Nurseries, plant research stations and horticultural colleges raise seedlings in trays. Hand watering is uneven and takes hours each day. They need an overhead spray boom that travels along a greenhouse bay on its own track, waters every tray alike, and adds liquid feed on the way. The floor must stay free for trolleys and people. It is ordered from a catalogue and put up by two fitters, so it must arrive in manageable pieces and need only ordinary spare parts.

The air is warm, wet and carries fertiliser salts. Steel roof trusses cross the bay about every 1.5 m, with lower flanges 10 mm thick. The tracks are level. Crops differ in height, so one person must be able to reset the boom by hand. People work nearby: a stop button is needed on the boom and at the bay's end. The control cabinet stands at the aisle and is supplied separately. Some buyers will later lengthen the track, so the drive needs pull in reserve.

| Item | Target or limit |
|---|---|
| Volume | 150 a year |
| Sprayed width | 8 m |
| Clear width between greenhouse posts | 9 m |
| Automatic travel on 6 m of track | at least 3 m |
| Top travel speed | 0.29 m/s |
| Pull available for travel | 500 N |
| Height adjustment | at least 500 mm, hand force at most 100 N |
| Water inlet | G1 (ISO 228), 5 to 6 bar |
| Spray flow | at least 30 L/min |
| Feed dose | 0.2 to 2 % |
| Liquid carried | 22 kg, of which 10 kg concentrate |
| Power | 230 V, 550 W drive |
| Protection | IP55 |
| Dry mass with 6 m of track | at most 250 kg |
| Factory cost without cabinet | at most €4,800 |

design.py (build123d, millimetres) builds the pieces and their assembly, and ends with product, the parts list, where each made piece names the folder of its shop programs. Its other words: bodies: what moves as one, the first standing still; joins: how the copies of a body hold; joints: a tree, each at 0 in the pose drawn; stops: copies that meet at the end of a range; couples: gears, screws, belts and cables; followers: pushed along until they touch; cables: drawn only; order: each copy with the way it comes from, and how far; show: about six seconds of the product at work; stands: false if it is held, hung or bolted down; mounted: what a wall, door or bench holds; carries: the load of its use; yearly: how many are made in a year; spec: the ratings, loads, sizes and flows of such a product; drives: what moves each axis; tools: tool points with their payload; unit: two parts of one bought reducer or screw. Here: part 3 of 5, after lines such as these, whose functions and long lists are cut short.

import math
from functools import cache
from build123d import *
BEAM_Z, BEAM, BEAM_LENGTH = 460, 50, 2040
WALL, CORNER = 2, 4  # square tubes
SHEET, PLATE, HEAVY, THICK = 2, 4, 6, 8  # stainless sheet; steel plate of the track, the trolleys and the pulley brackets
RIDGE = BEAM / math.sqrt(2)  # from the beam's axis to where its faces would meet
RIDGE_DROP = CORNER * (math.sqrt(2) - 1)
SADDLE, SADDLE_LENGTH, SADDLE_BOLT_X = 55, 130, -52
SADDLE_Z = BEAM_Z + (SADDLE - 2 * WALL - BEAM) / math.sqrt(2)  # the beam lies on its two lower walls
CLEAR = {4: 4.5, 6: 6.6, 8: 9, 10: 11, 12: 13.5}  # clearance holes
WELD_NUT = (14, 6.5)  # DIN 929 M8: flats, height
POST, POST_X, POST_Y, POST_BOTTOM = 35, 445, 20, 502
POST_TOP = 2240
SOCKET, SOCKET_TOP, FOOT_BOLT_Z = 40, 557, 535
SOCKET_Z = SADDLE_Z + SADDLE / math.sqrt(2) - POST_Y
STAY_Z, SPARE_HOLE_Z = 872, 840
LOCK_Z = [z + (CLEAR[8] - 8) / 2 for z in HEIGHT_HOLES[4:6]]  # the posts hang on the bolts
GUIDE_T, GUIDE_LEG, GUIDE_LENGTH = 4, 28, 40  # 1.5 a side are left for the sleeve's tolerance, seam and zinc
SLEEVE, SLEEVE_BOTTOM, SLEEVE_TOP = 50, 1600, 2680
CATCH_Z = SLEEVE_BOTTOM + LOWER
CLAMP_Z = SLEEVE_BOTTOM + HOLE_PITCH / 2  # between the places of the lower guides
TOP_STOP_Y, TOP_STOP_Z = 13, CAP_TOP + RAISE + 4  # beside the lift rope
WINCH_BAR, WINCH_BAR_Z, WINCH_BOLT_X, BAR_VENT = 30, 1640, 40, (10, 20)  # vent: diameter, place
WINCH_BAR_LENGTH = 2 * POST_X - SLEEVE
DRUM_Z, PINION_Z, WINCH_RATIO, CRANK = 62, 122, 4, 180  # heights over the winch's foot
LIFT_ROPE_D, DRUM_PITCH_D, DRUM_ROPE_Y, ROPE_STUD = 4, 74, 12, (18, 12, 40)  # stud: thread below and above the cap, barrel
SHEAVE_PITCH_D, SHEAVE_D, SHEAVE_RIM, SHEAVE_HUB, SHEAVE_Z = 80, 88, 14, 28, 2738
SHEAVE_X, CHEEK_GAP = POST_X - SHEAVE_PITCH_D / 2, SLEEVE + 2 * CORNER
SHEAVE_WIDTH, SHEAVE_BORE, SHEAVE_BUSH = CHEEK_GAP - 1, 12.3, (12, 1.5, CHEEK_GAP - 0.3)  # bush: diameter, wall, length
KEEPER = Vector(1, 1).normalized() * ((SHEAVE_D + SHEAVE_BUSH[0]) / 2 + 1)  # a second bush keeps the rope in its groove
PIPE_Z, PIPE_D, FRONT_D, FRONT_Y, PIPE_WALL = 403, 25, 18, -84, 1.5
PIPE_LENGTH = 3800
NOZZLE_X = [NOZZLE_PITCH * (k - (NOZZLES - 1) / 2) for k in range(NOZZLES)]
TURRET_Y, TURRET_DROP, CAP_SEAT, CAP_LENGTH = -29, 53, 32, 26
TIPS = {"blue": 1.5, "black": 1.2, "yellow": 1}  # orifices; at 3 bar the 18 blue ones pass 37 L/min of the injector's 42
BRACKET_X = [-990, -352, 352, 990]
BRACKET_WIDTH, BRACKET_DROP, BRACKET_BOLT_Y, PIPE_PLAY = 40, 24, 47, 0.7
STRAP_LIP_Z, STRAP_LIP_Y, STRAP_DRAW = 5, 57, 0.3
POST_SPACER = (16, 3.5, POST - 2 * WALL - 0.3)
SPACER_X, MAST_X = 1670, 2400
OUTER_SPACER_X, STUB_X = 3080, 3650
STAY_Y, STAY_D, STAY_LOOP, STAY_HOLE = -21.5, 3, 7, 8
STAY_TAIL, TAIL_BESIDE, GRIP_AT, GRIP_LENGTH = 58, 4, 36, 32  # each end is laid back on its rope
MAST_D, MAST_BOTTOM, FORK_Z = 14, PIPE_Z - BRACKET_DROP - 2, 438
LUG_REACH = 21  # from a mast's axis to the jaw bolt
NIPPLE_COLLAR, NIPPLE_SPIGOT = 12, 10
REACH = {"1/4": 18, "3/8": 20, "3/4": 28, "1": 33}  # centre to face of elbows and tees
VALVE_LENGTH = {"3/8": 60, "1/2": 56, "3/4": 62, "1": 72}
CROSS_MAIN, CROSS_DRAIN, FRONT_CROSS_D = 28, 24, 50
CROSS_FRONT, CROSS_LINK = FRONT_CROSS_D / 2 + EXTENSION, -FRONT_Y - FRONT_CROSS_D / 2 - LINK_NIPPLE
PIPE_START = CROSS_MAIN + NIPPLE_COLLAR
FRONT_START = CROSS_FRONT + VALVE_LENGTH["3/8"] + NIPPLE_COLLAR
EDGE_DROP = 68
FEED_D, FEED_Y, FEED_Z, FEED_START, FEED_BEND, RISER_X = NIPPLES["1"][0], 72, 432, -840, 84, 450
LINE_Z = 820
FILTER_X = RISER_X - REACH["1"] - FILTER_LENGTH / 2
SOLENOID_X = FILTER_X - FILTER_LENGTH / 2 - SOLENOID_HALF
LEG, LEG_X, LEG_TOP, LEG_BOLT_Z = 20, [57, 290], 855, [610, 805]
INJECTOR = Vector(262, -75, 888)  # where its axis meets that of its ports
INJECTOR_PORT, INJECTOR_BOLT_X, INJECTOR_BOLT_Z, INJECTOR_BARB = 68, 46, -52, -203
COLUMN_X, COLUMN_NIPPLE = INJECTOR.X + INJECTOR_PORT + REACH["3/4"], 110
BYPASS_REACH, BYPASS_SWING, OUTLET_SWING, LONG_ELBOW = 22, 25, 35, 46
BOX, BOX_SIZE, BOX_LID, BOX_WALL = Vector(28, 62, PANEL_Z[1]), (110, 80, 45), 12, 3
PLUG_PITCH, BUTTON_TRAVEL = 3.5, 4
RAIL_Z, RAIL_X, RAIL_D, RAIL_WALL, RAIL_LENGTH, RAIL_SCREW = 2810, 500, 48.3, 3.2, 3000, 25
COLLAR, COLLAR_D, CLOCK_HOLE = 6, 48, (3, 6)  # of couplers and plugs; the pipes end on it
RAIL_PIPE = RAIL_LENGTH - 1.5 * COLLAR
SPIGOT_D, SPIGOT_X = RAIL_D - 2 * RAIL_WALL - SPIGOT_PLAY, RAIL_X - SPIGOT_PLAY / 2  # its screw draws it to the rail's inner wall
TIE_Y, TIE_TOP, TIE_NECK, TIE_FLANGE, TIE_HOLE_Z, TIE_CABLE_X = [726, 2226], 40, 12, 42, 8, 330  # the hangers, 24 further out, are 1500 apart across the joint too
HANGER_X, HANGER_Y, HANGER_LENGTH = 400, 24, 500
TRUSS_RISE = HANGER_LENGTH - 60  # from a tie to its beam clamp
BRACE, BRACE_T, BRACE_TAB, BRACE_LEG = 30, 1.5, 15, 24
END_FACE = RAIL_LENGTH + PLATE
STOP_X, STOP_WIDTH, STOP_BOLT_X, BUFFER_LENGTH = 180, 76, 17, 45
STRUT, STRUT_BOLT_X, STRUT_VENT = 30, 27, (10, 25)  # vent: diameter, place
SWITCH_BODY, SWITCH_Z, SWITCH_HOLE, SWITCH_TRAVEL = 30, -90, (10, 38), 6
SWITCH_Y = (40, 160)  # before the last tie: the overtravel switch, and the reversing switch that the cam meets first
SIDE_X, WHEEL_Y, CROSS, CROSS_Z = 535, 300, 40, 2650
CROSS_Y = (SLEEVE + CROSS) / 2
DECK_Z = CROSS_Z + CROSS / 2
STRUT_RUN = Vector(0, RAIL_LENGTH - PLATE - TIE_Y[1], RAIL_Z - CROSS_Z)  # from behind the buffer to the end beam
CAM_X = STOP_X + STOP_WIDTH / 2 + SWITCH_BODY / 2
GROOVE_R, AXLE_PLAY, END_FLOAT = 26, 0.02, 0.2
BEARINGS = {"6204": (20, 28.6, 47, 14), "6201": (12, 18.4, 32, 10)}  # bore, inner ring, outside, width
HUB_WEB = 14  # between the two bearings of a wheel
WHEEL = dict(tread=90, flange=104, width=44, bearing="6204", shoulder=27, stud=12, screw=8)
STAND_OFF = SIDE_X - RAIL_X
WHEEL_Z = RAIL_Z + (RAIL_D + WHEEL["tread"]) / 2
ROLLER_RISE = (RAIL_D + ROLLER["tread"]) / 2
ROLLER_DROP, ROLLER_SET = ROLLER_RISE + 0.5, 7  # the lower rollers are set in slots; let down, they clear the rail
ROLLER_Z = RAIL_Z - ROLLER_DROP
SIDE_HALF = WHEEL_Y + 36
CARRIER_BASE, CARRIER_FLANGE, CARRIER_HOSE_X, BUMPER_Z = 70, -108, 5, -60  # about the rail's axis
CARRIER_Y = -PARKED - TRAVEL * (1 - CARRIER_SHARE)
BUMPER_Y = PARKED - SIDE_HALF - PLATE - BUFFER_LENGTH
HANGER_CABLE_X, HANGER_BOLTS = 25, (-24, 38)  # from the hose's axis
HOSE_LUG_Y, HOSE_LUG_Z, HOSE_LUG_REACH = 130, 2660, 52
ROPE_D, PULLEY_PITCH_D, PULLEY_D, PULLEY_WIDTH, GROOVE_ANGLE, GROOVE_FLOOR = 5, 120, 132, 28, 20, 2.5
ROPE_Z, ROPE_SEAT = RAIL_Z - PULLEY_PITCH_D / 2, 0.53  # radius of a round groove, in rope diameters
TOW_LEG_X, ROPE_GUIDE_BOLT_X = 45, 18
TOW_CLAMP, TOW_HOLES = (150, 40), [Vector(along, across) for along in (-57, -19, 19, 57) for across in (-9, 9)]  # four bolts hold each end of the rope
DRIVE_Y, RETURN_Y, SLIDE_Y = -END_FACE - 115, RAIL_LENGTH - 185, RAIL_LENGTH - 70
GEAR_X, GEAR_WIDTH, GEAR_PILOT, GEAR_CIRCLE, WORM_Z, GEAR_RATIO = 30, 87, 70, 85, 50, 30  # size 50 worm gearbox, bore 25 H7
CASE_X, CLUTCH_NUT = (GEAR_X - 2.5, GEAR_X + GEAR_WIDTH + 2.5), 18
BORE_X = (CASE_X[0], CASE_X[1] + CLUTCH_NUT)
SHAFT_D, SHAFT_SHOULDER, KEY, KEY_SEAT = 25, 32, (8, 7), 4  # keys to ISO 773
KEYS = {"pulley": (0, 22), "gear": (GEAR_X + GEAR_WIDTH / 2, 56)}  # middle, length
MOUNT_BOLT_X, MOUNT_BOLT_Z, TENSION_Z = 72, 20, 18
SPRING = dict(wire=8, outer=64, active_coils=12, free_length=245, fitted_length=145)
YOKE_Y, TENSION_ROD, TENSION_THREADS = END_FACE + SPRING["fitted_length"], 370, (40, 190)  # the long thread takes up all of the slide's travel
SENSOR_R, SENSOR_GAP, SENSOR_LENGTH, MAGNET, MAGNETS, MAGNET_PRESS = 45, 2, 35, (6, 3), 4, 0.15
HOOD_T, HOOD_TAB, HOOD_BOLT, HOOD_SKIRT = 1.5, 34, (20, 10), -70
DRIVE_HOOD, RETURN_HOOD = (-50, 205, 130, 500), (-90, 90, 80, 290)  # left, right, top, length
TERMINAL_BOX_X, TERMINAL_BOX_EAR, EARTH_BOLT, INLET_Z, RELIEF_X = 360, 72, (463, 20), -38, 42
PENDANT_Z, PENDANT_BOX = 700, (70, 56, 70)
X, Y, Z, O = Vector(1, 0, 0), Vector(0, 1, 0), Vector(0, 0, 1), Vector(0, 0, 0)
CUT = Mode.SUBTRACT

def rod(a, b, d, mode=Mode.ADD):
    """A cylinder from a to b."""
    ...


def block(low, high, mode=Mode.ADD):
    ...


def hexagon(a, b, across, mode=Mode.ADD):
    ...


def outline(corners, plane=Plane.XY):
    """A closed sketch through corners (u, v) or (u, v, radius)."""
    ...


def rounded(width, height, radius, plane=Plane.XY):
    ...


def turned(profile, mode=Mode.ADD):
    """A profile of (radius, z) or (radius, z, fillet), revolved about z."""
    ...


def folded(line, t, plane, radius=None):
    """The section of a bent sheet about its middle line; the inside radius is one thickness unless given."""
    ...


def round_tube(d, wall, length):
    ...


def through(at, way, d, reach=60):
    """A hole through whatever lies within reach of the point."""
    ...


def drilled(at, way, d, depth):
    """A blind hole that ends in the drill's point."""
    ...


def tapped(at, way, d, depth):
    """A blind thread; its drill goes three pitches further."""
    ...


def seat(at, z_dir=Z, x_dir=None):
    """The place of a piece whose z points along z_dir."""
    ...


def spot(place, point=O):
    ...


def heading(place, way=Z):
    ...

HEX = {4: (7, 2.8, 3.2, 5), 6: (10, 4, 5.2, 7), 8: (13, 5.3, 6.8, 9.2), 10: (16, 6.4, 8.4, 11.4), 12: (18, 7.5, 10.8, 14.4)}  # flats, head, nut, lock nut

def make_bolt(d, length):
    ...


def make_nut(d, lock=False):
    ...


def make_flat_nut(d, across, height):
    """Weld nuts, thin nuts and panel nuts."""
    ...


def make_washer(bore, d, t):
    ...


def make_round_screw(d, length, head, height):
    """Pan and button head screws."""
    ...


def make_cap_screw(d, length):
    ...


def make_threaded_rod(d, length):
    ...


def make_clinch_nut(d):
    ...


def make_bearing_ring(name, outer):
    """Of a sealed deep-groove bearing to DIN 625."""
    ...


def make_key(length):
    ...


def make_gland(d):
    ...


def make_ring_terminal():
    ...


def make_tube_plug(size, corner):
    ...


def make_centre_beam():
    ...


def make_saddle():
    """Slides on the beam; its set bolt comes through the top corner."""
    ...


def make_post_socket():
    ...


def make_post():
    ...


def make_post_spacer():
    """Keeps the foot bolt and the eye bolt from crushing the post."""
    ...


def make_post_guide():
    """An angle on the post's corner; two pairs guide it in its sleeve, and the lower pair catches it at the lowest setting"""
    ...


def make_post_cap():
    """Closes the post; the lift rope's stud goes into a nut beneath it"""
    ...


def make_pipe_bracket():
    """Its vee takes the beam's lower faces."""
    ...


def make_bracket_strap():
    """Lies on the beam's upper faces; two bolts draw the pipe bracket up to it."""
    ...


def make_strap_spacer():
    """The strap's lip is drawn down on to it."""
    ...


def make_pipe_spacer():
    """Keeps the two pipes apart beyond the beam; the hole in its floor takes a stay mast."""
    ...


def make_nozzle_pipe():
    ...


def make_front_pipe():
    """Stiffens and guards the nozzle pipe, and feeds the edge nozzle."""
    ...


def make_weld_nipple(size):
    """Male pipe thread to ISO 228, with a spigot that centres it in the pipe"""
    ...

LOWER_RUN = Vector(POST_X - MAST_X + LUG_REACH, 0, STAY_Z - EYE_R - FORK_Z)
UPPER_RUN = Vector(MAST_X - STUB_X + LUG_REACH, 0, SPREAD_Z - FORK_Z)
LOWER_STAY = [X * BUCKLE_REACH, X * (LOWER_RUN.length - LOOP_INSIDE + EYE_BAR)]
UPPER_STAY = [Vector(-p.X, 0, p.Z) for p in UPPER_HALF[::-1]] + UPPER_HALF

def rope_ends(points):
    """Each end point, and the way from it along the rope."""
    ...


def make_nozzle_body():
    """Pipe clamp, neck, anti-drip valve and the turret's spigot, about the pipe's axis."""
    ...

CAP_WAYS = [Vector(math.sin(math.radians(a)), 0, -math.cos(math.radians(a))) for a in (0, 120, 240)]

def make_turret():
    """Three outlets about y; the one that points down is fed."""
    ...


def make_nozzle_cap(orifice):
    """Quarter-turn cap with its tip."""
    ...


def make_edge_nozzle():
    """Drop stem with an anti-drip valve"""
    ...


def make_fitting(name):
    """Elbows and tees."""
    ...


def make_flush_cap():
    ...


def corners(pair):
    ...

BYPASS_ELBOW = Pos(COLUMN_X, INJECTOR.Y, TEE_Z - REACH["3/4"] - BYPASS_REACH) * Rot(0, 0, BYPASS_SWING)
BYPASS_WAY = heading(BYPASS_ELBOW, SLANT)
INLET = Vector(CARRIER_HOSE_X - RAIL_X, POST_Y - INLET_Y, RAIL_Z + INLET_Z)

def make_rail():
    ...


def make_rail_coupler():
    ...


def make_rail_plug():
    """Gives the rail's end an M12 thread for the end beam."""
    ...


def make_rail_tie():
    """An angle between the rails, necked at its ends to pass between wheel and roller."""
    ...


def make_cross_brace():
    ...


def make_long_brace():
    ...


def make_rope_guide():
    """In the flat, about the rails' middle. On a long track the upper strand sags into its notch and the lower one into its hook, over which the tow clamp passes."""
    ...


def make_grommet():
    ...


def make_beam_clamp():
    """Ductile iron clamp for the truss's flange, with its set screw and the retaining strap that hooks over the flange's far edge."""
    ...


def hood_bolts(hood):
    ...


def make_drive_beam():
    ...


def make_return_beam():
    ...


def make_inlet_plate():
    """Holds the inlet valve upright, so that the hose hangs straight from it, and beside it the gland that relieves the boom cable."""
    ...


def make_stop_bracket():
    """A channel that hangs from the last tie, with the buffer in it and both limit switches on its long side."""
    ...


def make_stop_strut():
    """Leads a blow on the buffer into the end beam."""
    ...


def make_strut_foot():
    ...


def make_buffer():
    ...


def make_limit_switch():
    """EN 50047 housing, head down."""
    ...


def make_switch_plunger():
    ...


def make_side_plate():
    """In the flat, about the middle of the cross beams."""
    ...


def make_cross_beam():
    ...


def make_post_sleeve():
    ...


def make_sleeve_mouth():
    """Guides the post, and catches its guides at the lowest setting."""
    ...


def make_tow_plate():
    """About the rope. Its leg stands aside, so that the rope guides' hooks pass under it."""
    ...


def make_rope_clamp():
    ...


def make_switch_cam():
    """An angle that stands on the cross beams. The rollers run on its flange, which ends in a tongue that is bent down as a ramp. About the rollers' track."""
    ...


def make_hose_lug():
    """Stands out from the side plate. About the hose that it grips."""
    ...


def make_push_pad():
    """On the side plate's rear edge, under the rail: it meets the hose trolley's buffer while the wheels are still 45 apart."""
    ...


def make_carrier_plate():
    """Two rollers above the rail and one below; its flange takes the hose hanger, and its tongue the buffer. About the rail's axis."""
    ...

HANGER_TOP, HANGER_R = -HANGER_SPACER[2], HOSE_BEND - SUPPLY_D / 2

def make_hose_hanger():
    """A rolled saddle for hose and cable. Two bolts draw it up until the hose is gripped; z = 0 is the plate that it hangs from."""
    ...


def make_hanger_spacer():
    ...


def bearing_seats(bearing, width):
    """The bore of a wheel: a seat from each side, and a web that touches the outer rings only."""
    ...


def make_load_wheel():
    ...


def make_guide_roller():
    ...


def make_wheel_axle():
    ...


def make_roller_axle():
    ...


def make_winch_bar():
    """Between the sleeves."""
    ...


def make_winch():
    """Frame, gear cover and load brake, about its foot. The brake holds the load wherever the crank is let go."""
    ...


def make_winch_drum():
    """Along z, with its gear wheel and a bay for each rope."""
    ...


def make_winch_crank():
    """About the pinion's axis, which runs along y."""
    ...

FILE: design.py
@cache
def make_rope_stud():
    """Swaged on the lift rope; z = 0 is the top of the post's cap."""
    below, above, barrel = ROPE_STUD
    with BuildPart() as stud:
        turned([(0, -below), (3.4, -below), (4, 0.6 - below), (4, above), (3.6, above), (3.6, above + barrel), (LIFT_ROPE_D / 2, above + barrel), (LIFT_ROPE_D / 2, above + 8), (0, above + 8)])
    return stud.part


@cache
def make_sheave_cheek():
    """In the flat, about the sheave's axis; one stands on each cross beam."""
    foot = DECK_Z - SHEAVE_Z
    with BuildPart() as cheek:
        extrude(outline([(-28, foot), (28, foot), (28, 0, 20), (KEEPER.X + 13, KEEPER.Y - 10, 10), (KEEPER.X + 13, KEEPER.Y + 13, 11), (KEEPER.X - 10, KEEPER.Y + 13, 10), (-16, 8, 14)]), PLATE)
        for at in (O, KEEPER):
            through(at, Z, CLEAR[8])
    return cheek.part


@cache
def make_sheave_bush():
    with BuildPart() as bush:
        round_tube(*SHEAVE_BUSH)
    return bush.part


def round_groove(pitch_d, outside, rope, width):
    """A rim whose groove cradles the rope."""
    r, cradle, flank = outside / 2, ROPE_SEAT * rope, math.radians(GROOVE_ANGLE)
    apex = (pitch_d - rope) / 2 + cradle - cradle / math.sin(flank)
    half = [(r - 1, width / 2), (r, width / 2 - 1), (r, (r - apex) * math.tan(flank))]
    return half + [(apex, 0, cradle)] + [(x, -z) for x, z in half[::-1]]


SHEAVE_SIDE = [(SHEAVE_HUB / 2 - 1, SHEAVE_WIDTH / 2), (SHEAVE_HUB / 2, SHEAVE_WIDTH / 2 - 1), (SHEAVE_HUB / 2, SHEAVE_RIM / 2 + 3), (SHEAVE_HUB / 2 + 3, SHEAVE_RIM / 2)]


@cache
def make_sheave():
    """Runs plain on its bush, and lays the rope over the middle of the post."""
    side = [(SHEAVE_BORE / 2, SHEAVE_WIDTH / 2), *SHEAVE_SIDE]
    with BuildPart() as sheave:
        turned(side + round_groove(SHEAVE_PITCH_D, SHEAVE_D, LIFT_ROPE_D, SHEAVE_RIM) + [(r, -z) for r, z in side[::-1]])
    return sheave.part


# ---------------------------------------------------------------- rope drive
GROOVE_SLOPE = math.tan(math.radians(GROOVE_ANGLE))
GROOVE_APEX = PULLEY_PITCH_D / 2 - ROPE_D / 2 / math.sin(math.radians(GROOVE_ANGLE))
GROOVE_ROOT = GROOVE_APEX + GROOVE_FLOOR / 2 / GROOVE_SLOPE
GROOVE_MOUTH = (PULLEY_D / 2 - GROOVE_APEX) * GROOVE_SLOPE
KEYWAY_TOP = SHAFT_D / 2 + KEY[1] - KEY_SEAT + 0.3


def pulley_rim(width):
    r = PULLEY_D / 2
    half = [(r - 1, width / 2), (r, width / 2 - 1), (r, GROOVE_MOUTH), (GROOVE_ROOT, GROOVE_FLOOR / 2)]
    return half + [(x, -z) for x, z in half[::-1]]


@cache
def make_drive_pulley():
    r, half = SHAFT_D / 2, PULLEY_WIDTH / 2
    with BuildPart() as pulley:
        turned([(r + 0.5, -half), (r, 0.5 - half), (r, half - 0.5), (r + 0.5, half)] + pulley_rim(PULLEY_WIDTH))
        block((0, -KEY[0] / 2, -half), (KEYWAY_TOP, KEY[0] / 2, half), CUT)
    return pulley.part


MAGNET_SEATS = [X.rotate(Axis.Z, 360 * k / MAGNETS) * SENSOR_R + Z * (WHEEL["width"] / 2 - MAGNET[1]) for k in range(MAGNETS)]


@cache
def make_return_pulley():
    """Its magnets tell the sensor how far the rope has really run."""
    with BuildPart() as pulley:
        turned(bearing_seats(WHEEL["bearing"], WHEEL["width"]) + round_groove(PULLEY_PITCH_D, PULLEY_D, ROPE_D, WHEEL["width"]))
        for at in MAGNET_SEATS:
            drilled(at + Z * MAGNET[1], -Z, MAGNET[0] - MAGNET_PRESS, MAGNET[1])
    return pulley.part


SHAFT_ENDS, SHAFT_TAP_DEPTH = (0.5 - PULLEY_WIDTH / 2, BORE_X[1] - 0.5), 18


@cache
def make_drive_shaft():
    r, (start, end) = (SHAFT_D - AXLE_PLAY) / 2, SHAFT_ENDS
    with BuildPart() as shaft:
        turned([(0, start), (r - 0.5, start), (r, start + 0.5), (r, PULLEY_WIDTH / 2), (SHAFT_SHOULDER / 2, PULLEY_WIDTH / 2), (SHAFT_SHOULDER / 2, BORE_X[0]), (r, BORE_X[0]), (r, end - 0.5), (r - 0.5, end), (0, end)])
        tapped(Z * start, Z, 8, SHAFT_TAP_DEPTH)
        tapped(Z * end, -Z, 8, SHAFT_TAP_DEPTH)
        with BuildSketch(Plane.YZ.offset(SHAFT_D / 2 - KEY_SEAT)):
            for middle, length in KEYS.values():
                with Locations((0, middle)):
                    SlotOverall(length, KEY[0], rotation=90)
        extrude(amount=KEY[1], mode=CUT)
    return shaft.part


GEAR_MIDDLE = GEAR_X + GEAR_WIDTH / 2
GEAR_SCREWS, GEAR_HOLE = corners([GEAR_CIRCLE / 2 / math.sqrt(2)] * 2), 8.5
WORM = Vector(GEAR_MIDDLE, 0, WORM_Z)


@cache
def make_gearbox():
    """About the pulley's centre."""
    far = GEAR_X + GEAR_WIDTH
    with BuildPart() as case:
        extrude(outline([(-60, -60, 10), (60, -60, 10), (60, 84, 10), (-60, 84, 10)], Plane.YZ.offset(GEAR_X + 6)), GEAR_WIDTH - 12, dir=X)
        rod(X * GEAR_X, X * far, 102)
        rod(X * CASE_X[0], X * CASE_X[1], GEAR_PILOT)
        rod(WORM - Y * 60, WORM - Y * 72, 62)
        rod(WORM - Y * 72, WORM - Y * 80, 105)
        for p in GEAR_SCREWS:
            hexagon(WORM + (p.X, -72, p.Y), WORM + (p.X, -68, p.Y), 10)
            rod((GEAR_X, p.X, p.Y), (GEAR_X + 13, p.X, p.Y), 8, CUT)
        for z in range(-40, 80, 20):
            block((GEAR_X + 12, 56, z - 6), (far - 12, 60, z + 6), CUT)
        rod(X * (GEAR_MIDDLE - 26), X * (GEAR_MIDDLE + 26), 98, CUT)
        rod(WORM - Y * 45, WORM + Y * 40, 44, CUT)
        rod(WORM - Y * 80, WORM + Y * 52, 20.2, CUT)
        through(X * GEAR_MIDDLE, X, 40.2)
    return case.part


@cache
def make_gearbox_output():
    """Hollow shaft and worm wheel, which a slip clutch joins; the notched nut sets it."""
    with BuildPart() as output:
        rod(Z * BORE_X[0], Z * BORE_X[1], 40)
        rod(Z * (GEAR_MIDDLE - 11), Z * (GEAR_MIDDLE + 11), 75)
        rod(Z * (CASE_X[1] + 1), Z * (BORE_X[1] - 3), 62)
        with Locations((0, 0, BORE_X[1] - 3)), PolarLocations(31, 4, 45):
            Box(6, 7, 20, mode=CUT)
        rod(Z * BORE_X[0], Z * BORE_X[1], SHAFT_D, CUT)
        block((0, -KEY[0] / 2, BORE_X[0]), (KEYWAY_TOP, KEY[0] / 2, BORE_X[1]), CUT)
    return output.part


MOTOR_FACE, MOTOR_LENGTH = 80, 225


@cache
def make_motor():
    """IEC 71 B14, along z from its flange; the terminal box is on +x."""
    with BuildPart() as motor:
        turned([(0, 0), (52.5, 0), (52.5, 12), (60, 22), (60, 158), (69, 158), (69, MOTOR_LENGTH, 14), (0, MOTOR_LENGTH)])
        with Locations((0, 0, 92)), PolarLocations(63, 24):
            Box(10, 2.5, 132)
        extrude(rounded(76, 76, 6, Plane((50, 0, 75), z_dir=X)), 58)
        rod((88, 0, 75), (88, -56, 75), 22)
        rod(Z * 30, Z * 150, 66, CUT)
        rod(Z * 170, Z * (MOTOR_LENGTH - 2), 116, CUT)
        rod(O, Z * MOTOR_LENGTH, 20.2, CUT)
        with Locations((0, 0, MOTOR_LENGTH)), PolarLocations(42, 12):
            Cylinder(8, 10, mode=CUT)
    return motor.part


@cache
def make_motor_rotor():
    """Worm, rotor, fan and the encoder's disc on one line."""
    with BuildPart() as rotor:
        rod(Z * (-MOTOR_FACE - 50), Z * (MOTOR_LENGTH - 10), 20)
        rod(Z * (-MOTOR_FACE - 22), Z * (22 - MOTOR_FACE), 24.5)
        rod(Z * 45, Z * 135, 65)
        with Locations((0, 0, 195)), PolarLocations(30, 7):
            Box(46, 2, 26)
        rod(Z * (MOTOR_LENGTH - 10), Z * (MOTOR_LENGTH + 22), 10)
        rod(Z * (MOTOR_LENGTH + 20), Z * (MOTOR_LENGTH + 22), 40)
    return rotor.part


@cache
def make_encoder():
    with BuildPart() as encoder:
        turned([(5.1, 0), (29, 0), (29, 38, 2), (0, 38), (0, 28), (23, 28), (23, 14), (5.1, 14)])
        rod((0, -26, 20), (0, -42, 20), 13)
    return encoder.part


@cache
def make_drive_bracket():
    """About the pulley's centre."""
    web, foot = GEAR_X - THICK / 2, -END_FACE - DRIVE_Y - THICK / 2
    with BuildPart() as bracket:
        extrude(folded([(web, -54), (web, foot), (MOUNT_BOLT_X + 24, foot)], THICK, Plane.XY, 1.5 * THICK), 54, both=True)
        extrude(outline([(-54, -54, 30), (50, -54, 20), (80, -42, 10), (130, -42), (130, 42), (80, 42, 10), (50, 54, 20), (-54, 54, 30)], Plane.YZ), 200, both=True, mode=Mode.INTERSECT)
        through(X * web, X, GEAR_PILOT + 0.5, THICK)
        for p in GEAR_SCREWS:
            through((web, p.X, p.Y), X, GEAR_HOLE, THICK)
        for side in (-1, 1):
            through((MOUNT_BOLT_X, foot, side * MOUNT_BOLT_Z), Y, CLEAR[10], THICK)
    return bracket.part


@cache
def make_return_slide():
    """About the return pulley's centre; the spring behind the end beam draws it by two rods."""
    web, foot = STAND_OFF + THICK / 2, SLIDE_Y - RETURN_Y - THICK / 2
    with BuildPart() as slide:
        extrude(folded([(web, -26), (web, foot), (-22, foot)], THICK, Plane.XY, 1.5 * THICK), 40, both=True)
        extrude(outline([(-26, -40, 24), (130, -40), (130, 40), (-26, 40, 24)], Plane.YZ), 200, both=True, mode=Mode.INTERSECT)
        through(X * web, X, WHEEL["stud"] + 0.3, THICK)
        through((web, SENSOR_R, 0), X, 12.5, THICK)
        for side in (-1, 1):
            through((0, foot, side * TENSION_Z), Y, CLEAR[10], THICK)
    return slide.part


@cache
def make_rope_spring():
    """Keeps the rope's tension while it beds in; the nuts on the yoke are set by its length."""
    with BuildPart() as spring:
        round_tube(SPRING["outer"], SPRING["wire"], SPRING["fitted_length"])
    return spring.part


@cache
def make_spring_yoke():
    with BuildPart() as yoke:
        rod(O, Z * THICK, SPRING["outer"] + 6)
        for side in (-1, 1):
            through(X * side * TENSION_Z, Z, CLEAR[10])
    return yoke.part


@cache
def make_rope_sensor():
    """Hall sensor in an M12 x 1 barrel, from its face along z."""
    with BuildPart() as sensor:
        turned([(0, 0), (5.5, 0), (6, 0.5), (6, SENSOR_LENGTH - 4), (3.5, SENSOR_LENGTH), (0, SENSOR_LENGTH)])
    return sensor.part


@cache
def make_magnet():
    with BuildPart() as magnet:
        rod(O, Z * MAGNET[1], MAGNET[0])
    return magnet.part


def hood(left, right, top, length):
    """Reaches toward -y from the end beam's face, to which its two tabs are bolted."""
    t, bend = HOOD_T, 2 * HOOD_T
    extrude(folded([(left, HOOD_SKIRT), (left, top), (right, top), (right, HOOD_SKIRT)], t, Plane.XZ.offset(bend + 2)), length, dir=-Y)
    for x, side in ((left, -1), (right, 1)):
        extrude(folded([(x, -bend - 2), (x, -t / 2), (x + side * HOOD_TAB, -t / 2)], t, Plane.XY), 34, both=True)
        through((x + side * HOOD_BOLT[0], 0, HOOD_BOLT[1]), Y, CLEAR[6], 2 * t)


@cache
def make_drive_hood():
    with BuildPart() as cover:
        hood(*DRIVE_HOOD)
        with BuildSketch(Plane.YZ):  # cooling slots beside the motor
            with Locations((-DRIVE_HOOD[3] + 110, 30)), GridLocations(24, 0, 6, 1):
                SlotOverall(110, 6, rotation=90)
        extrude(amount=300, both=True, mode=CUT)
    return cover.part


@cache
def make_return_hood():
    with BuildPart() as cover:
        hood(*RETURN_HOOD)
    return cover.part


@cache
def make_haul_rope():
    with BuildPart() as rope:
        with BuildLine(Plane.YZ) as path:
            r = PULLEY_PITCH_D / 2
            Line((DRIVE_Y, r), (RETURN_Y, r))
            ThreePointArc((RETURN_Y, r), (RETURN_Y + r, 0), (RETURN_Y, -r))
            Line((RETURN_Y, -r), (DRIVE_Y, -r))
            ThreePointArc((DRIVE_Y, -r), (DRIVE_Y - r, 0), (DRIVE_Y, r))
        with BuildSketch(Plane((0, DRIVE_Y, r), z_dir=Y)):
            Circle(ROPE_D / 2)
        sweep(path=path.wire())
    return rope.part


EARTH_STUD = Vector(40, -20, 40)
TRACK_CABLES = ("near overtravel", "near reversing", "far overtravel", "far reversing", "sensor")
BOX_OUTLETS = {name: Vector(22 * k - 44, y, -40) for y, row in ((-18, TRACK_CABLES), (-46, ("boom", "motor", "encoder", "pendant"))) for k, name in enumerate(row)}


@cache
def make_connector_box():
    """Terminal box with nine glands below, an earth stud on top and the cabinet's multipole socket in front."""
    with BuildPart() as box:
        extrude(rounded(120, 80, 6, Plane.XZ), 64)
        block((-TERMINAL_BOX_EAR - 9, -3, -12), (TERMINAL_BOX_EAR + 9, 0, 12))
        extrude(rounded(114, 74, 3, Plane.XZ.offset(3)), 58, mode=CUT)
        block((-52, -56, 4), (52, -3, 24))
        extrude(rounded(94, 44, 5, Plane.XZ.offset(64)), 28)
        extrude(rounded(80, 32, 3, Plane.XZ.offset(76)), 16, mode=CUT)
        hexagon(EARTH_STUD, EARTH_STUD + Z * 8, 10)
        for p in BOX_OUTLETS.values():
            hexagon(p, p - Z * 18, 17)
            rod(p + Z * 4, p - Z * 18, 11, CUT)
        for side in (-1, 1):
            through(X * side * TERMINAL_BOX_EAR, Y, CLEAR[6])
    return box.part


@cache
def make_stop_pendant():
    """Hangs on its cable at the end of the bay, where one stands clear of the boom; z = 0 is the top of its gland."""
    width, depth, height = PENDANT_BOX
    middle = Z * -(18 + height / 2)
    with BuildPart() as pendant:
        extrude(rounded(width, height, 8, Plane(middle, x_dir=X, z_dir=Y)), depth / 2, both=True)
        hexagon(O, Z * -18, 17)
        rod(middle, middle - Y * (depth / 2 + 8), 30)
        rod(middle - Y * 10, middle - Y * depth, 18.2, CUT)
        rod(O, Z * -25, 7, CUT)
    return pendant.part


@cache
def make_pendant_knob():
    """Mushroom head; z = 0 is the box's front."""
    with BuildPart() as knob:
        turned([(0, -10), (9, -10), (9, 8 + BUTTON_TRAVEL), (20, 8 + BUTTON_TRAVEL), (20, 24, 6), (0, 26)])
    return knob.part


# ---------------------------------------------------------------- places
SIDES = (-1, 1)
DIAMOND = Y + Z
POSTS = [side * POST_X for side in SIDES]
SPACERS = [side * x for side in SIDES for x in (SPACER_X, MAST_X, OUTER_SPACER_X, STUB_X)]
MASTS = [side * x for x in (MAST_X, STUB_X) for side in SIDES]
GUIDES = [Pos(x, POST_Y, z) * Rot(0, 0, turn) for x in POSTS for z in (CATCH_Z, POST_TOP - GUIDE_LENGTH) for turn in (0, 180)]
SADDLE_NUTS = [Pos(x + SADDLE_BOLT_X, 0, SADDLE_Z + SADDLE / math.sqrt(2) - RIDGE_DROP) for x in POSTS]
FLOOR_Z = PIPE_Z - BRACKET_DROP
STRAP_BOLTS = [(x, side * BRACKET_BOLT_Y) for x in BRACKET_X for side in SIDES]
HUBS = [Vector(x, TURRET_Y, PIPE_Z - TURRET_DROP) for x in NOZZLE_X]
PIPE_ENDS = [(side * x, side * way) for side in SIDES for x, way in ((PIPE_START, -X), (PIPE_START + PIPE_LENGTH, X))]
FRONT_ENDS = [(side * x, side * way) for side in SIDES for x, way in ((FRONT_START, -X), (FRONT_START + PIPE_LENGTH, X))]
EDGE_X = FRONT_START + PIPE_LENGTH + NIPPLE_COLLAR + REACH["3/8"]
EDGE_VALVES = [seat((side * (CROSS_FRONT + VALVE_LENGTH["3/8"] / 2), FRONT_Y, PIPE_Z), -side * X, -Z) for side in SIDES]
DRAIN_VALVES = [seat((0, y, PIPE_Z - CROSS_DRAIN - VALVE_LENGTH["1/2"] / 2), Z, -Y) for y in (0, FRONT_Y)]
MAIN_VALVES = [seat((RISER_X, FEED_Y, LINE_Z - REACH["1"] - VALVE_LENGTH["1"] / 2), Z, Y), seat(INLET + Z * (PLATE + VALVE_LENGTH["1"] / 2), -Z, -Y)]
DOSING_VALVES = [seat((COLUMN_X, INJECTOR.Y, INJECTOR.Z - REACH["3/4"] - VALVE_LENGTH["3/4"] / 2), Z, (-Y).rotate(Axis.Z, 35)),
                 seat(BYPASS_ELBOW.position + BYPASS_WAY * (BYPASS_REACH + VALVE_LENGTH["3/4"] / 2), -BYPASS_WAY, heading(BYPASS_ELBOW, Y))]
SHUT = Rot(-90, 0, 0)
FILTER, SOLENOID = Pos(FILTER_X, FEED_Y, LINE_Z), Pos(SOLENOID_X, FEED_Y, LINE_Z)
LEG_BOLTS = [(x, z) for x in LEG_X for z in LEG_BOLT_Z]
INJECTOR_BOLTS = [(INJECTOR.X + side * INJECTOR_BOLT_X, INJECTOR.Z + INJECTOR_BOLT_Z) for side in SIDES]
LID_TOP = BOX + Z * (BOX_SIZE[2] + BOX_LID)
FORKS = [(Vector(side * (x - LUG_REACH), STAY_Y, FORK_Z), Vector(side * run.X, 0, run.Z)) for x, run in ((MAST_X, LOWER_RUN), (STUB_X, UPPER_RUN)) for side in SIDES]
BUCKLES = [seat(at, run.cross(Y * run.X), run) for at, run in FORKS]
STAYS = [(BUCKLES[0], LOWER_STAY), (BUCKLES[1], LOWER_STAY), (Pos(0, STAY_Y, STAY_Z), UPPER_STAY)]
GRIPS = [place * seat(end + way * GRIP_AT + Y.cross(way) * TAIL_BESIDE / 2, -Y, way) for place, points in STAYS for end, way in rope_ends(points)]
CAPS = [Pos(x, POST_Y, POST_TOP) for x in POSTS]

TRACK = Pos(0, POST_Y, RAIL_Z)
ENDS = [TRACK * Rot(0, 0, 180), TRACK]  # the drive's half of the track, then the return's
HANGERS = [end * Pos(side * HANGER_X, y + HANGER_Y, TIE_TOP) for end in ENDS for y in TIE_Y for side in SIDES]
BRACE_FEET, BRACE_HEADS = [2, 6, 3, 7], [3, 7, 1, 5]  # hangers of the two cross braces, then of the two long ones
FOOT_NUTS = [place * Pos(0, 0, BRACE_T * (k in BRACE_FEET)) for k, place in enumerate(HANGERS)]
HEAD_NUTS = [place * seat(Z * (TRUSS_RISE - BRACE_T * (k in BRACE_HEADS)), -Z) for k, place in enumerate(HANGERS)]
RAIL_SCREWS = [end * seat((side * (RAIL_X - RAIL_D / 2), COLLAR / 2 + y, 0), -side * X) for y in (RAIL_SCREW, RAIL_PIPE - RAIL_SCREW) for end in ENDS for side in SIDES]
RAIL_ENDS = [end * seat((side * SPIGOT_X, END_FACE, 0), Y) for end in ENDS for side in SIDES]
GROMMETS = [end * seat((side * TIE_CABLE_X, y, TIE_HOLE_Z), -Y) for end, side in zip(ENDS, SIDES) for y in TIE_Y]
ROPE_GUIDES = [TRACK * seat(Y * y, -Y, X) for y in (THICK - TIE_Y[0], TIE_Y[0])]  # both hooks open toward the tow plate's leg
GUIDE_BOLTS = [end * seat((side * ROPE_GUIDE_BOLT_X, TIE_Y[0] - THICK, TIE_HOLE_Z), -Y) for end in ENDS for side in SIDES]
STOPS = [end * Pos(STOP_X, TIE_Y[1], 0) for end in ENDS]
SWITCHES = [end * Pos(CAM_X, TIE_Y[1] - y, SWITCH_Z) for y in SWITCH_Y for end in ENDS]
SWITCH_SCREWS = [place * seat((SWITCH_BODY / 2, side * SWITCH_HOLE[0], SWITCH_HOLE[1]), X) for place in SWITCHES for side in SIDES]
STOP_BOLTS = [place * seat((side * STOP_BOLT_X, -PLATE, TIE_HOLE_Z), -Y) for place in STOPS for side in SIDES]
STRUT_BOLTS = [end * seat((STOP_X + side * STRUT_BOLT_X, END_FACE, 0), Y) for end in ENDS for side in SIDES]
BUFFERS = [place * seat((0, -PLATE, CROSS_Z - RAIL_Z), -Y) for place in STOPS]
LOCKS = [seat((x, POST_Y - SLEEVE / 2, z), -Y) for x in POSTS for z in LOCK_Z]
CLAMPS = [seat((x - SLEEVE / 2, POST_Y, CLAMP_Z), -X) for x in POSTS]
TOP_STOPS = [seat((side * (POST_X - SLEEVE / 2), POST_Y + TOP_STOP_Y, TOP_STOP_Z), -side * X) for side in SIDES]
WINCH = Pos(0, POST_Y, WINCH_BAR_Z + WINCH_BAR / 2)
DRUM, PINION = spot(WINCH, Z * DRUM_Z), spot(WINCH, Z * PINION_Z)
SHEAVES = [seat((side * SHEAVE_X, POST_Y, SHEAVE_Z), -side * Y, side * X) for side in SIDES]
SHEAVE_PINS = [spot(place, at) for place in SHEAVES for at in (O, KEEPER)]
SHEAVE_BOLTS = [seat(at - Y * (CHEEK_GAP / 2 + PLATE), -Y) for at in SHEAVE_PINS]
TOW_BOLTS = [seat((p.Y, POST_Y + p.X, ROPE_Z - ROPE_D / 2 - HEAVY), -Z) for p in TOW_HOLES]
CARRIER = TRACK * Pos(-RAIL_X, CARRIER_Y, 0)
BUMPER = CARRIER * seat((0, BUMPER_Y, BUMPER_Z), Y)
HOSE_LUG = Pos(-SIDE_X - HEAVY - HOSE_LUG_REACH, POST_Y + HOSE_LUG_Y, HOSE_LUG_Z)
HOSE_HANGERS = [HOSE_LUG, CARRIER * Pos(CARRIER_HOSE_X, 0, CARRIER_FLANGE)]

HOSE_BOLTS = [place * seat((x, 0, HANGER_TOP - SHEET), -Z) for place in HOSE_HANGERS for x in HANGER_BOLTS]
WHEELS = [seat((side * RAIL_X, POST_Y + end * WHEEL_Y, WHEEL_Z), side * X) for side in SIDES for end in SIDES]
RETURN = TRACK * Pos(0, RETURN_Y, 0)
LARGE_HUBS = [*WHEELS, RETURN * seat(O, X)]
ROLLERS = [seat((side * RAIL_X, POST_Y + end * WHEEL_Y, ROLLER_Z), side * X) for side in SIDES for end in SIDES] + [CARRIER * seat((0, y, z), -X) for y, z in ((-CARRIER_BASE, ROLLER_RISE), (CARRIER_BASE, ROLLER_RISE), (0, -ROLLER_DROP))]
DRIVE = TRACK * Pos(0, DRIVE_Y, 0)
SHAFT, MOTOR = DRIVE * seat(O, X, Z), DRIVE * seat(WORM - Y * MOTOR_FACE, -Y, X)
SHAFT_WASHERS = [SHAFT * seat(Z * -PULLEY_WIDTH / 2, -Z), SHAFT * Pos(0, 0, BORE_X[1])]
MOUNT_BOLTS = [TRACK * seat((MOUNT_BOLT_X, -RAIL_LENGTH, side * MOUNT_BOLT_Z), Y) for side in SIDES]
TENSION_NUTS = [TRACK * seat((0, y, side * TENSION_Z), way) for y, way in ((SLIDE_Y, Y), (SLIDE_Y - THICK, -Y), (YOKE_Y + THICK, Y), (YOKE_Y + THICK + HEX[10][2], Y)) for side in SIDES]
SENSOR = RETURN * seat((WHEEL["width"] / 2 + SENSOR_GAP, SENSOR_R, 0), X)
SENSOR_NUTS = [RETURN * seat((x, SENSOR_R, 0), way) for x, way in ((STAND_OFF, -X), (STAND_OFF + THICK, X))]
HOODS = [TRACK * Pos(0, -END_FACE, 0), TRACK * Pos(0, RAIL_LENGTH, 0)]
HOOD_BOLTS = [place * seat((x, -HOOD_T, z), -Y) for place, sizes in zip(HOODS, (DRIVE_HOOD, RETURN_HOOD)) for x, z in hood_bolts(sizes)]
CONNECTOR_BOX = TRACK * Pos(TERMINAL_BOX_X, -END_FACE, 0)
EARTH = TRACK * seat((EARTH_BOLT[0], -END_FACE, EARTH_BOLT[1]), -Y, Z)
RELIEF = seat(INLET + X * RELIEF_X, -Z)
PENDANT = Pos(*tuple(spot(CONNECTOR_BOX, BOX_OUTLETS["pendant"]))[:2], PENDANT_Z)
PENDANT_KNOB = PENDANT * seat((0, -PENDANT_BOX[1] / 2, -18 - PENDANT_BOX[2] / 2), -Y)
BOX_BOLTS = [CONNECTOR_BOX * seat((side * TERMINAL_BOX_EAR, -3, 0), -Y) for side in SIDES]


def behind(place, grip):
    """The nut's place on a bolt that grips so much."""
    return place * seat(Z * -grip, -Z)


def bearing_places(hubs, name):
    return [hub * Pos(0, 0, z) for hub in hubs for z in (HUB_WEB / 2, -HUB_WEB / 2 - BEARINGS[name][3])]


def axle_end(hub, name):
    return behind(hub, HUB_WEB / 2 + BEARINGS[name][3] + END_FLOAT)


if __name__ == "__main__":
    assembly = Compound(children=[
        *[end * seat((side * RAIL_X, COLLAR / 2, 0), Y, -side * X) * make_rail() for end in ENDS for side in SIDES],  # Rail
        *[end * Pos(0, y, 0) * make_rail_tie() for end in ENDS for y in TIE_Y],  # Rail tie
        *[TRACK * seat(X * side * SPIGOT_X, Y, -side * X) * make_rail_coupler() for side in SIDES],  # Rail coupler
        *[end * seat((side * SPIGOT_X, RAIL_LENGTH - COLLAR / 2, 0), -Y, -side * X) * make_rail_plug() for end in ENDS for side in SIDES],  # Rail plug
        *[place * make_round_screw(8, 16, 14, 4.4) for place in RAIL_SCREWS],  # Rail screw
        *[place * Pos(0, 0, HANGER_LENGTH - 20) * make_threaded_rod(10, HANGER_LENGTH) for place in HANGERS],  # Hanger rod
        *[place * make_nut(10) for place in FOOT_NUTS + [behind(p, PLATE) for p in HANGERS] + HEAD_NUTS],  # Hanger nut
        *[HANGERS[k] * make_cross_brace() for k in BRACE_FEET[:2]],  # Cross brace
        *[HANGERS[k] * Rot(0, 0, -90) * make_long_brace() for k in BRACE_FEET[2:]],  # Long brace
        *[Pos(spot(place, Z * TRUSS_RISE)) * make_beam_clamp() for place in HANGERS],  # Beam clamp
        TRACK * Pos(0, -END_FACE, 0) * make_drive_beam(),  # Drive beam-1
        TRACK * Pos(0, RAIL_LENGTH, 0) * make_return_beam(),  # Return beam-1
        *[place * make_washer(13, 24, 2.5) for place in RAIL_ENDS],  # Rail washer
        *[place * Pos(0, 0, 2.5) * make_bolt(12, 20) for place in RAIL_ENDS],  # Rail bolt
        Pos(INLET) * make_inlet_plate(),  # Inlet plate-1
        RELIEF * make_gland(16),  # Relief gland-1
        behind(RELIEF, PLATE) * make_flat_nut(16, 19, 3),  # Relief nut-1
        *[place * make_grommet() for place in GROMMETS],  # Grommet
        *[place * make_rope_guide() for place in ROPE_GUIDES],  # Rope guide
        *[place * make_bolt(6, 25) for place in GUIDE_BOLTS],  # Guide bolt
        *[behind(place, THICK + PLATE) * make_nut(6, True) for place in GUIDE_BOLTS],  # Guide nut
        *[place * make_stop_bracket() for place in STOPS],  # Stop bracket
        *[place * seat(Z * -STRUT_RUN.Z, STRUT_RUN, X) * make_stop_strut() for place in STOPS],  # Stop strut
        *[place * seat(Y * STRUT_RUN.Y, Y, X) * make_strut_foot() for place in STOPS],  # Strut foot
        *[place * make_bolt(8, 20) for place in STOP_BOLTS + STRUT_BOLTS],  # Stop bolt
        *[behind(place, 2 * PLATE) * make_nut(8, True) for place in STOP_BOLTS + STRUT_BOLTS],  # Stop nut
        *[place * make_buffer() for place in [*BUFFERS, BUMPER]],  # Buffer
        *[behind(place, PLATE) * make_flat_nut(8, *WELD_NUT) for place in BUFFERS],  # Buffer nut
        *[place * make_limit_switch() for place in SWITCHES],  # Limit switch
        *[place * make_switch_plunger() for place in SWITCHES],  # Switch plunger
        *[place * make_cap_screw(4, 40) for place in SWITCH_SCREWS],  # Switch screw
        *[behind(place, SWITCH_BODY + PLATE) * make_nut(4, True) for place in SWITCH_SCREWS],  # Switch nut
        DRIVE * make_drive_bracket(),  # Drive bracket-1
        *[place * make_bolt(10, 25) for place in MOUNT_BOLTS],  # Mount bolt
        *[behind(place, PLATE + THICK) * make_nut(10, True) for place in MOUNT_BOLTS],  # Mount nut
        DRIVE * make_gearbox(),  # Gearbox-1
        SHAFT * make_gearbox_output(),  # Gearbox output-1
        MOTOR * make_motor(),  # Motor-1
        MOTOR * make_motor_rotor(),  # Motor rotor-1
        MOTOR * Pos(0, 0, MOTOR_LENGTH) * make_encoder(),  # Encoder-1
        *[DRIVE * seat((GEAR_X - THICK, p.X, p.Y), -X) * make_bolt(8, 20) for p in GEAR_SCREWS],  # Gearbox screw
        SHAFT * make_drive_shaft(),  # Drive shaft-1
        SHAFT * seat((SHAFT_D / 2 - KEY_SEAT, 0, KEYS["pulley"][0]), X, Y) * make_key(KEYS["pulley"][1]),  # Pulley key-1
        SHAFT * seat((SHAFT_D / 2 - KEY_SEAT, 0, KEYS["gear"][0]), X, Y) * make_key(KEYS["gear"][1]),  # Gearbox key-1
        SHAFT * make_drive_pulley(),  # Drive pulley-1
        *[place * make_washer(8.4, 32, 3) for place in SHAFT_WASHERS],  # Shaft washer
        *[place * Pos(0, 0, 3) * make_bolt(8, 16) for place in SHAFT_WASHERS],  # Shaft screw
        RETURN * make_return_slide(),  # Return slide-1
        LARGE_HUBS[-1] * make_return_pulley(),  # Return pulley-1
        *[LARGE_HUBS[-1] * Pos(at) * make_magnet() for at in MAGNET_SEATS],  # Magnet
        SENSOR * make_rope_sensor(),  # Rope sensor-1
        *[place * make_flat_nut(12, 18, 6) for place in SENSOR_NUTS],  # Sensor nut
        *[TRACK * seat((0, SLIDE_Y - THICK - 14, side * TENSION_Z), -Y) * make_threaded_rod(10, TENSION_ROD) for side in SIDES],  # Tension rod
        TRACK * seat(Y * END_FACE, Y) * make_rope_spring(),  # Rope spring-1
        TRACK * seat(Y * YOKE_Y, Y, Z) * make_spring_yoke(),  # Spring yoke-1
        *[place * make_nut(10) for place in TENSION_NUTS],  # Tension nut
        TRACK * make_haul_rope(),  # Haul rope-1
        HOODS[0] * make_drive_hood(),  # Drive hood-1
        HOODS[1] * make_return_hood(),  # Return hood-1
        *[place * make_bolt(6, 16) for place in HOOD_BOLTS + BOX_BOLTS],  # Hood bolt
        *[place * make_nut(6, True) for place in [behind(p, PLATE + HOOD_T) for p in HOOD_BOLTS] + [behind(p, PLATE + 3) for p in BOX_BOLTS]],  # Hood nut
        CONNECTOR_BOX * make_connector_box(),  # Connector box-1
        EARTH * make_ring_terminal(),  # Earth terminal-1
        EARTH * Pos(0, 0, 0.8) * make_bolt(6, 16),  # Earth bolt-1
        behind(EARTH, PLATE) * make_nut(6, True),  # Earth nut-1
        PENDANT * make_stop_pendant(),  # Stop pendant-1
        PENDANT_KNOB * make_pendant_knob(),  # Pendant knob-1

        *[seat((side * SIDE_X, POST_Y, CROSS_Z), side * X, side * Y) * make_side_plate() for side in SIDES],  # Side plate
        *[seat((-SIDE_X, POST_Y + side * CROSS_Y, CROSS_Z), X, Y) * make_cross_beam() for side in SIDES],  # Cross beam
        *[Pos(x, POST_Y, SLEEVE_BOTTOM) * make_post_sleeve() for x in POSTS],  # Post sleeve
        *[Pos(x, POST_Y, SLEEVE_BOTTOM - PLATE) * make_sleeve_mouth() for x in POSTS],  # Sleeve mouth
        *[place * make_flat_nut(8, *WELD_NUT) for place in [behind(p, SLEEVE) for p in LOCKS] + CLAMPS + TOP_STOPS],  # Sleeve nut
        *[place * Pos(0, 0, 20 - (SLEEVE - POST) / 2) * make_bolt(8, 20) for place in CLAMPS],  # Clamp bolt
        *[place * make_bolt(8, 60) for place in LOCKS],  # Height bolt
        *[place * Pos(0, 0, WELD_NUT[1]) * make_bolt(8, 60) for place in TOP_STOPS],  # Top stop bolt
        seat((-WINCH_BAR_LENGTH / 2, POST_Y, WINCH_BAR_Z), X, Y) * make_winch_bar(),  # Winch bar-1
        WINCH * make_winch(),  # Winch-1
        seat(DRUM, Y) * make_winch_drum(),  # Winch drum-1
        Pos(PINION) * make_winch_crank(),  # Winch crank-1
        *[WINCH * seat((side * WINCH_BOLT_X, 0, -WINCH_BAR), -Z) * make_bolt(8, 40) for side in SIDES],  # Winch bolt
        *[place * Pos(0, 0, z) * make_sheave_cheek() for place in SHEAVES for z in (CHEEK_GAP / 2, -CHEEK_GAP / 2 - PLATE)],  # Sheave cheek
        *[place * make_sheave() for place in SHEAVES],  # Sheave
        *[seat(at - Y * SHEAVE_BUSH[2] / 2, Y) * make_sheave_bush() for at in SHEAVE_PINS],  # Sheave bush
        *[place * make_bolt(8, 80) for place in SHEAVE_BOLTS],  # Sheave bolt
        *[behind(place, CHEEK_GAP + 2 * PLATE) * make_nut(8, True) for place in SHEAVE_BOLTS],  # Sheave nut
        Pos(0, POST_Y, ROPE_Z) * make_tow_plate(),  # Tow plate-1
        seat((0, POST_Y, ROPE_Z + ROPE_D / 2), Z, Y) * make_rope_clamp(),  # Rope clamp-1
        *[place * make_bolt(6, 30) for place in TOW_BOLTS],  # Tow bolt
        *[behind(place, ROPE_D + 2 * HEAVY) * make_nut(6, True) for place in TOW_BOLTS],  # Tow nut
        *[end * Pos(CAM_X, 0, DECK_Z - RAIL_Z) * make_switch_cam() for end in ENDS],  # Switch cam
        HOSE_LUG * make_hose_lug(),  # Hose lug-1
        TRACK * seat((-RAIL_X, -SIDE_HALF, BUMPER_Z), -Y, X) * make_push_pad(),  # Push pad-1
        CARRIER * make_carrier_plate(),  # Carrier plate-1
        behind(BUMPER, PLATE) * make_nut(8, True),  # Bumper nut-1
        *[place * make_hose_hanger() for place in HOSE_HANGERS],  # Hose hanger
        *[behind(place, SHEET) * make_hanger_spacer() for place in HOSE_BOLTS],  # Hanger spacer
        *[place * make_bolt(6, 55) for place in HOSE_BOLTS],  # Hose hanger bolt
        *[behind(place, SHEET - HANGER_TOP + PLATE) * make_nut(6, True) for place in HOSE_BOLTS],  # Hose hanger nut
        *[place * make_load_wheel() for place in WHEELS],  # Load wheel
        *[place * make_wheel_axle() for place in LARGE_HUBS],  # Wheel axle
        *[place * make_bearing_ring("6204", False) for place in bearing_places(LARGE_HUBS, "6204")],  # Wheel bearing inner
        *[place * make_bearing_ring("6204", True) for place in bearing_places(LARGE_HUBS, "6204")],  # Wheel bearing outer
        *[axle_end(place, "6204") * make_washer(8.4, 24, 2) for place in LARGE_HUBS],  # Wheel washer
        *[axle_end(place, "6204") * Pos(0, 0, 2) * make_bolt(8, 16) for place in LARGE_HUBS],  # Wheel screw
        *[place * Pos(0, 0, STAND_OFF + (HEAVY if k < 4 else THICK)) * make_nut(12, True) for k, place in enumerate(LARGE_HUBS)],  # Wheel nut
        *[place * make_guide_roller() for place in ROLLERS],  # Guide roller
        *[place * make_roller_axle() for place in ROLLERS],  # Roller axle
        *[place * make_bearing_ring("6201", False) for place in bearing_places(ROLLERS, "6201")],  # Roller bearing inner
        *[place * make_bearing_ring("6201", True) for place in bearing_places(ROLLERS, "6201")],  # Roller bearing outer
        *[axle_end(place, "6201") * make_washer(6.4, 18, 1.6) for place in ROLLERS],  # Roller washer
        *[axle_end(place, "6201") * Pos(0, 0, 1.6) * make_bolt(6, 16) for place in ROLLERS],  # Roller screw
        *[place * Pos(0, 0, STAND_OFF + (HEAVY if k < 4 else PLATE)) * make_nut(10, True) for k, place in enumerate(ROLLERS)],  # Roller nut

        *[Pos(x, POST_Y, POST_BOTTOM) * make_post() for x in POSTS],  # Post
        *[place * make_post_guide() for place in GUIDES],  # Post guide
        *[place * make_post_cap() for place in CAPS],  # Post cap
        *[behind(place, 0) * make_flat_nut(8, *WELD_NUT) for place in CAPS],  # Cap nut
        *[place * Pos(0, 0, PLATE) * make_rope_stud() for place in CAPS],  # Rope stud
        *[seat((x, POST_Y - POST_SPACER[2] / 2, z), Y) * make_post_spacer() for z in (FOOT_BOLT_Z, STAY_Z) for x in POSTS],  # Post spacer
        seat((-BEAM_LENGTH / 2, 0, BEAM_Z), X, DIAMOND) * make_centre_beam(),  # Centre beam-1
        *[seat((side * BEAM_LENGTH / 2, 0, BEAM_Z), side * X, DIAMOND) * make_tube_plug(BEAM, CORNER) for side in SIDES],  # Beam plug
        *[seat((x - SADDLE_LENGTH / 2, 0, SADDLE_Z), X, DIAMOND) * make_saddle() for x in POSTS],  # Saddle
        *[place * make_flat_nut(8, *WELD_NUT) for place in SADDLE_NUTS],  # Saddle nut
        *[place * Pos(0, 0, z) * make_flat_nut(8, 13, 4) for places, z in ((SADDLE_NUTS, WELD_NUT[1]), (CAPS, PLATE)) for place in places],  # Jam nut
        *[Pos(x + SADDLE_BOLT_X, 0, BEAM_Z + RIDGE - RIDGE_DROP + 25) * make_bolt(8, 25) for x in POSTS],  # Saddle bolt
        *[Pos(x, POST_Y, SOCKET_Z) * make_post_socket() for x in POSTS],  # Post socket
        *[seat((x, POST_Y - SOCKET / 2, FOOT_BOLT_Z), -Y) * make_bolt(8, 50) for x in POSTS],  # Foot bolt
        *[seat((x, POST_Y + SOCKET / 2, FOOT_BOLT_Z), Y) * make_flat_nut(8, *WELD_NUT) for x in POSTS],  # Foot nut
        *[Pos(x, 0, PIPE_Z) * make_pipe_bracket() for x in BRACKET_X],  # Pipe bracket
        *[Pos(x, 0, BEAM_Z) * make_bracket_strap() for x in BRACKET_X],  # Bracket strap
        *[Pos(x, y, FLOOR_Z + SHEET) * make_strap_spacer() for x, y in STRAP_BOLTS],  # Strap spacer
        *[Pos(x, y, BEAM_Z + STRAP_LIP_Z + SHEET) * make_bolt(6, 100) for x, y in STRAP_BOLTS],  # Strap bolt
        *[seat((x, y, FLOOR_Z), -Z) * make_nut(6, True) for x, y in STRAP_BOLTS],  # Strap nut
        *[Pos(x, 0, PIPE_Z) * make_pipe_spacer() for x in SPACERS],  # Pipe spacer
        *[Pos(x, FRONT_Y, FLOOR_Z + SHEET) * make_clinch_nut(6) for x in BRACKET_X + SPACERS],  # Set nut
        *[seat((x, FRONT_Y, PIPE_Z - FRONT_D / 2 - 16), -Z) * make_bolt(6, 16) for x in BRACKET_X + SPACERS],  # Set bolt
        *[seat((side * PIPE_START, 0, PIPE_Z), side * X, -Z) * make_nozzle_pipe() for side in SIDES],  # Nozzle pipe
        *[seat((x, 0, PIPE_Z), way) * make_weld_nipple("1/2") for x, way in PIPE_ENDS],  # Pipe nipple
        *[seat((side * (PIPE_START + PIPE_LENGTH + NIPPLE_COLLAR), 0, PIPE_Z), side * X) * make_flush_cap() for side in SIDES],  # Flush cap
        *[seat((side * FRONT_START, FRONT_Y, PIPE_Z), side * X) * make_front_pipe() for side in SIDES],  # Front pipe
        *[seat((x, FRONT_Y, PIPE_Z), way) * make_weld_nipple("3/8") for x, way in FRONT_ENDS],  # Front nipple
        *[seat((side * EDGE_X, FRONT_Y, PIPE_Z), Z, side * X) * make_fitting("Edge elbow") for side in SIDES],  # Edge elbow
        *[Pos(side * EDGE_X, FRONT_Y, PIPE_Z - REACH["3/8"]) * make_edge_nozzle() for side in SIDES],  # Edge nozzle
        *[seat((side * EDGE_X, FRONT_Y, PIPE_Z - REACH["3/8"] - EDGE_DROP + 8), -Z, X) * make_nozzle_cap(TIPS["blue"]) for side in SIDES],  # Edge cap
        *[Pos(x, 0, PIPE_Z) * make_nozzle_body() for x in NOZZLE_X],  # Nozzle body
        *[Pos(hub) * make_turret() for hub in HUBS],  # Turret
        *[seat(hub + CAP_WAYS[0] * CAP_SEAT, CAP_WAYS[0], CAP_WAYS[0].cross(Y)) * make_nozzle_cap(TIPS["blue"]) for hub in HUBS],  # Blue cap
        *[seat(hub + CAP_WAYS[1] * CAP_SEAT, CAP_WAYS[1], CAP_WAYS[1].cross(Y)) * make_nozzle_cap(TIPS["yellow"]) for hub in HUBS],  # Yellow cap
        *[seat(hub + CAP_WAYS[2] * CAP_SEAT, CAP_WAYS[2], CAP_WAYS[2].cross(Y)) * make_nozzle_cap(TIPS["black"]) for hub in HUBS],  # Black cap
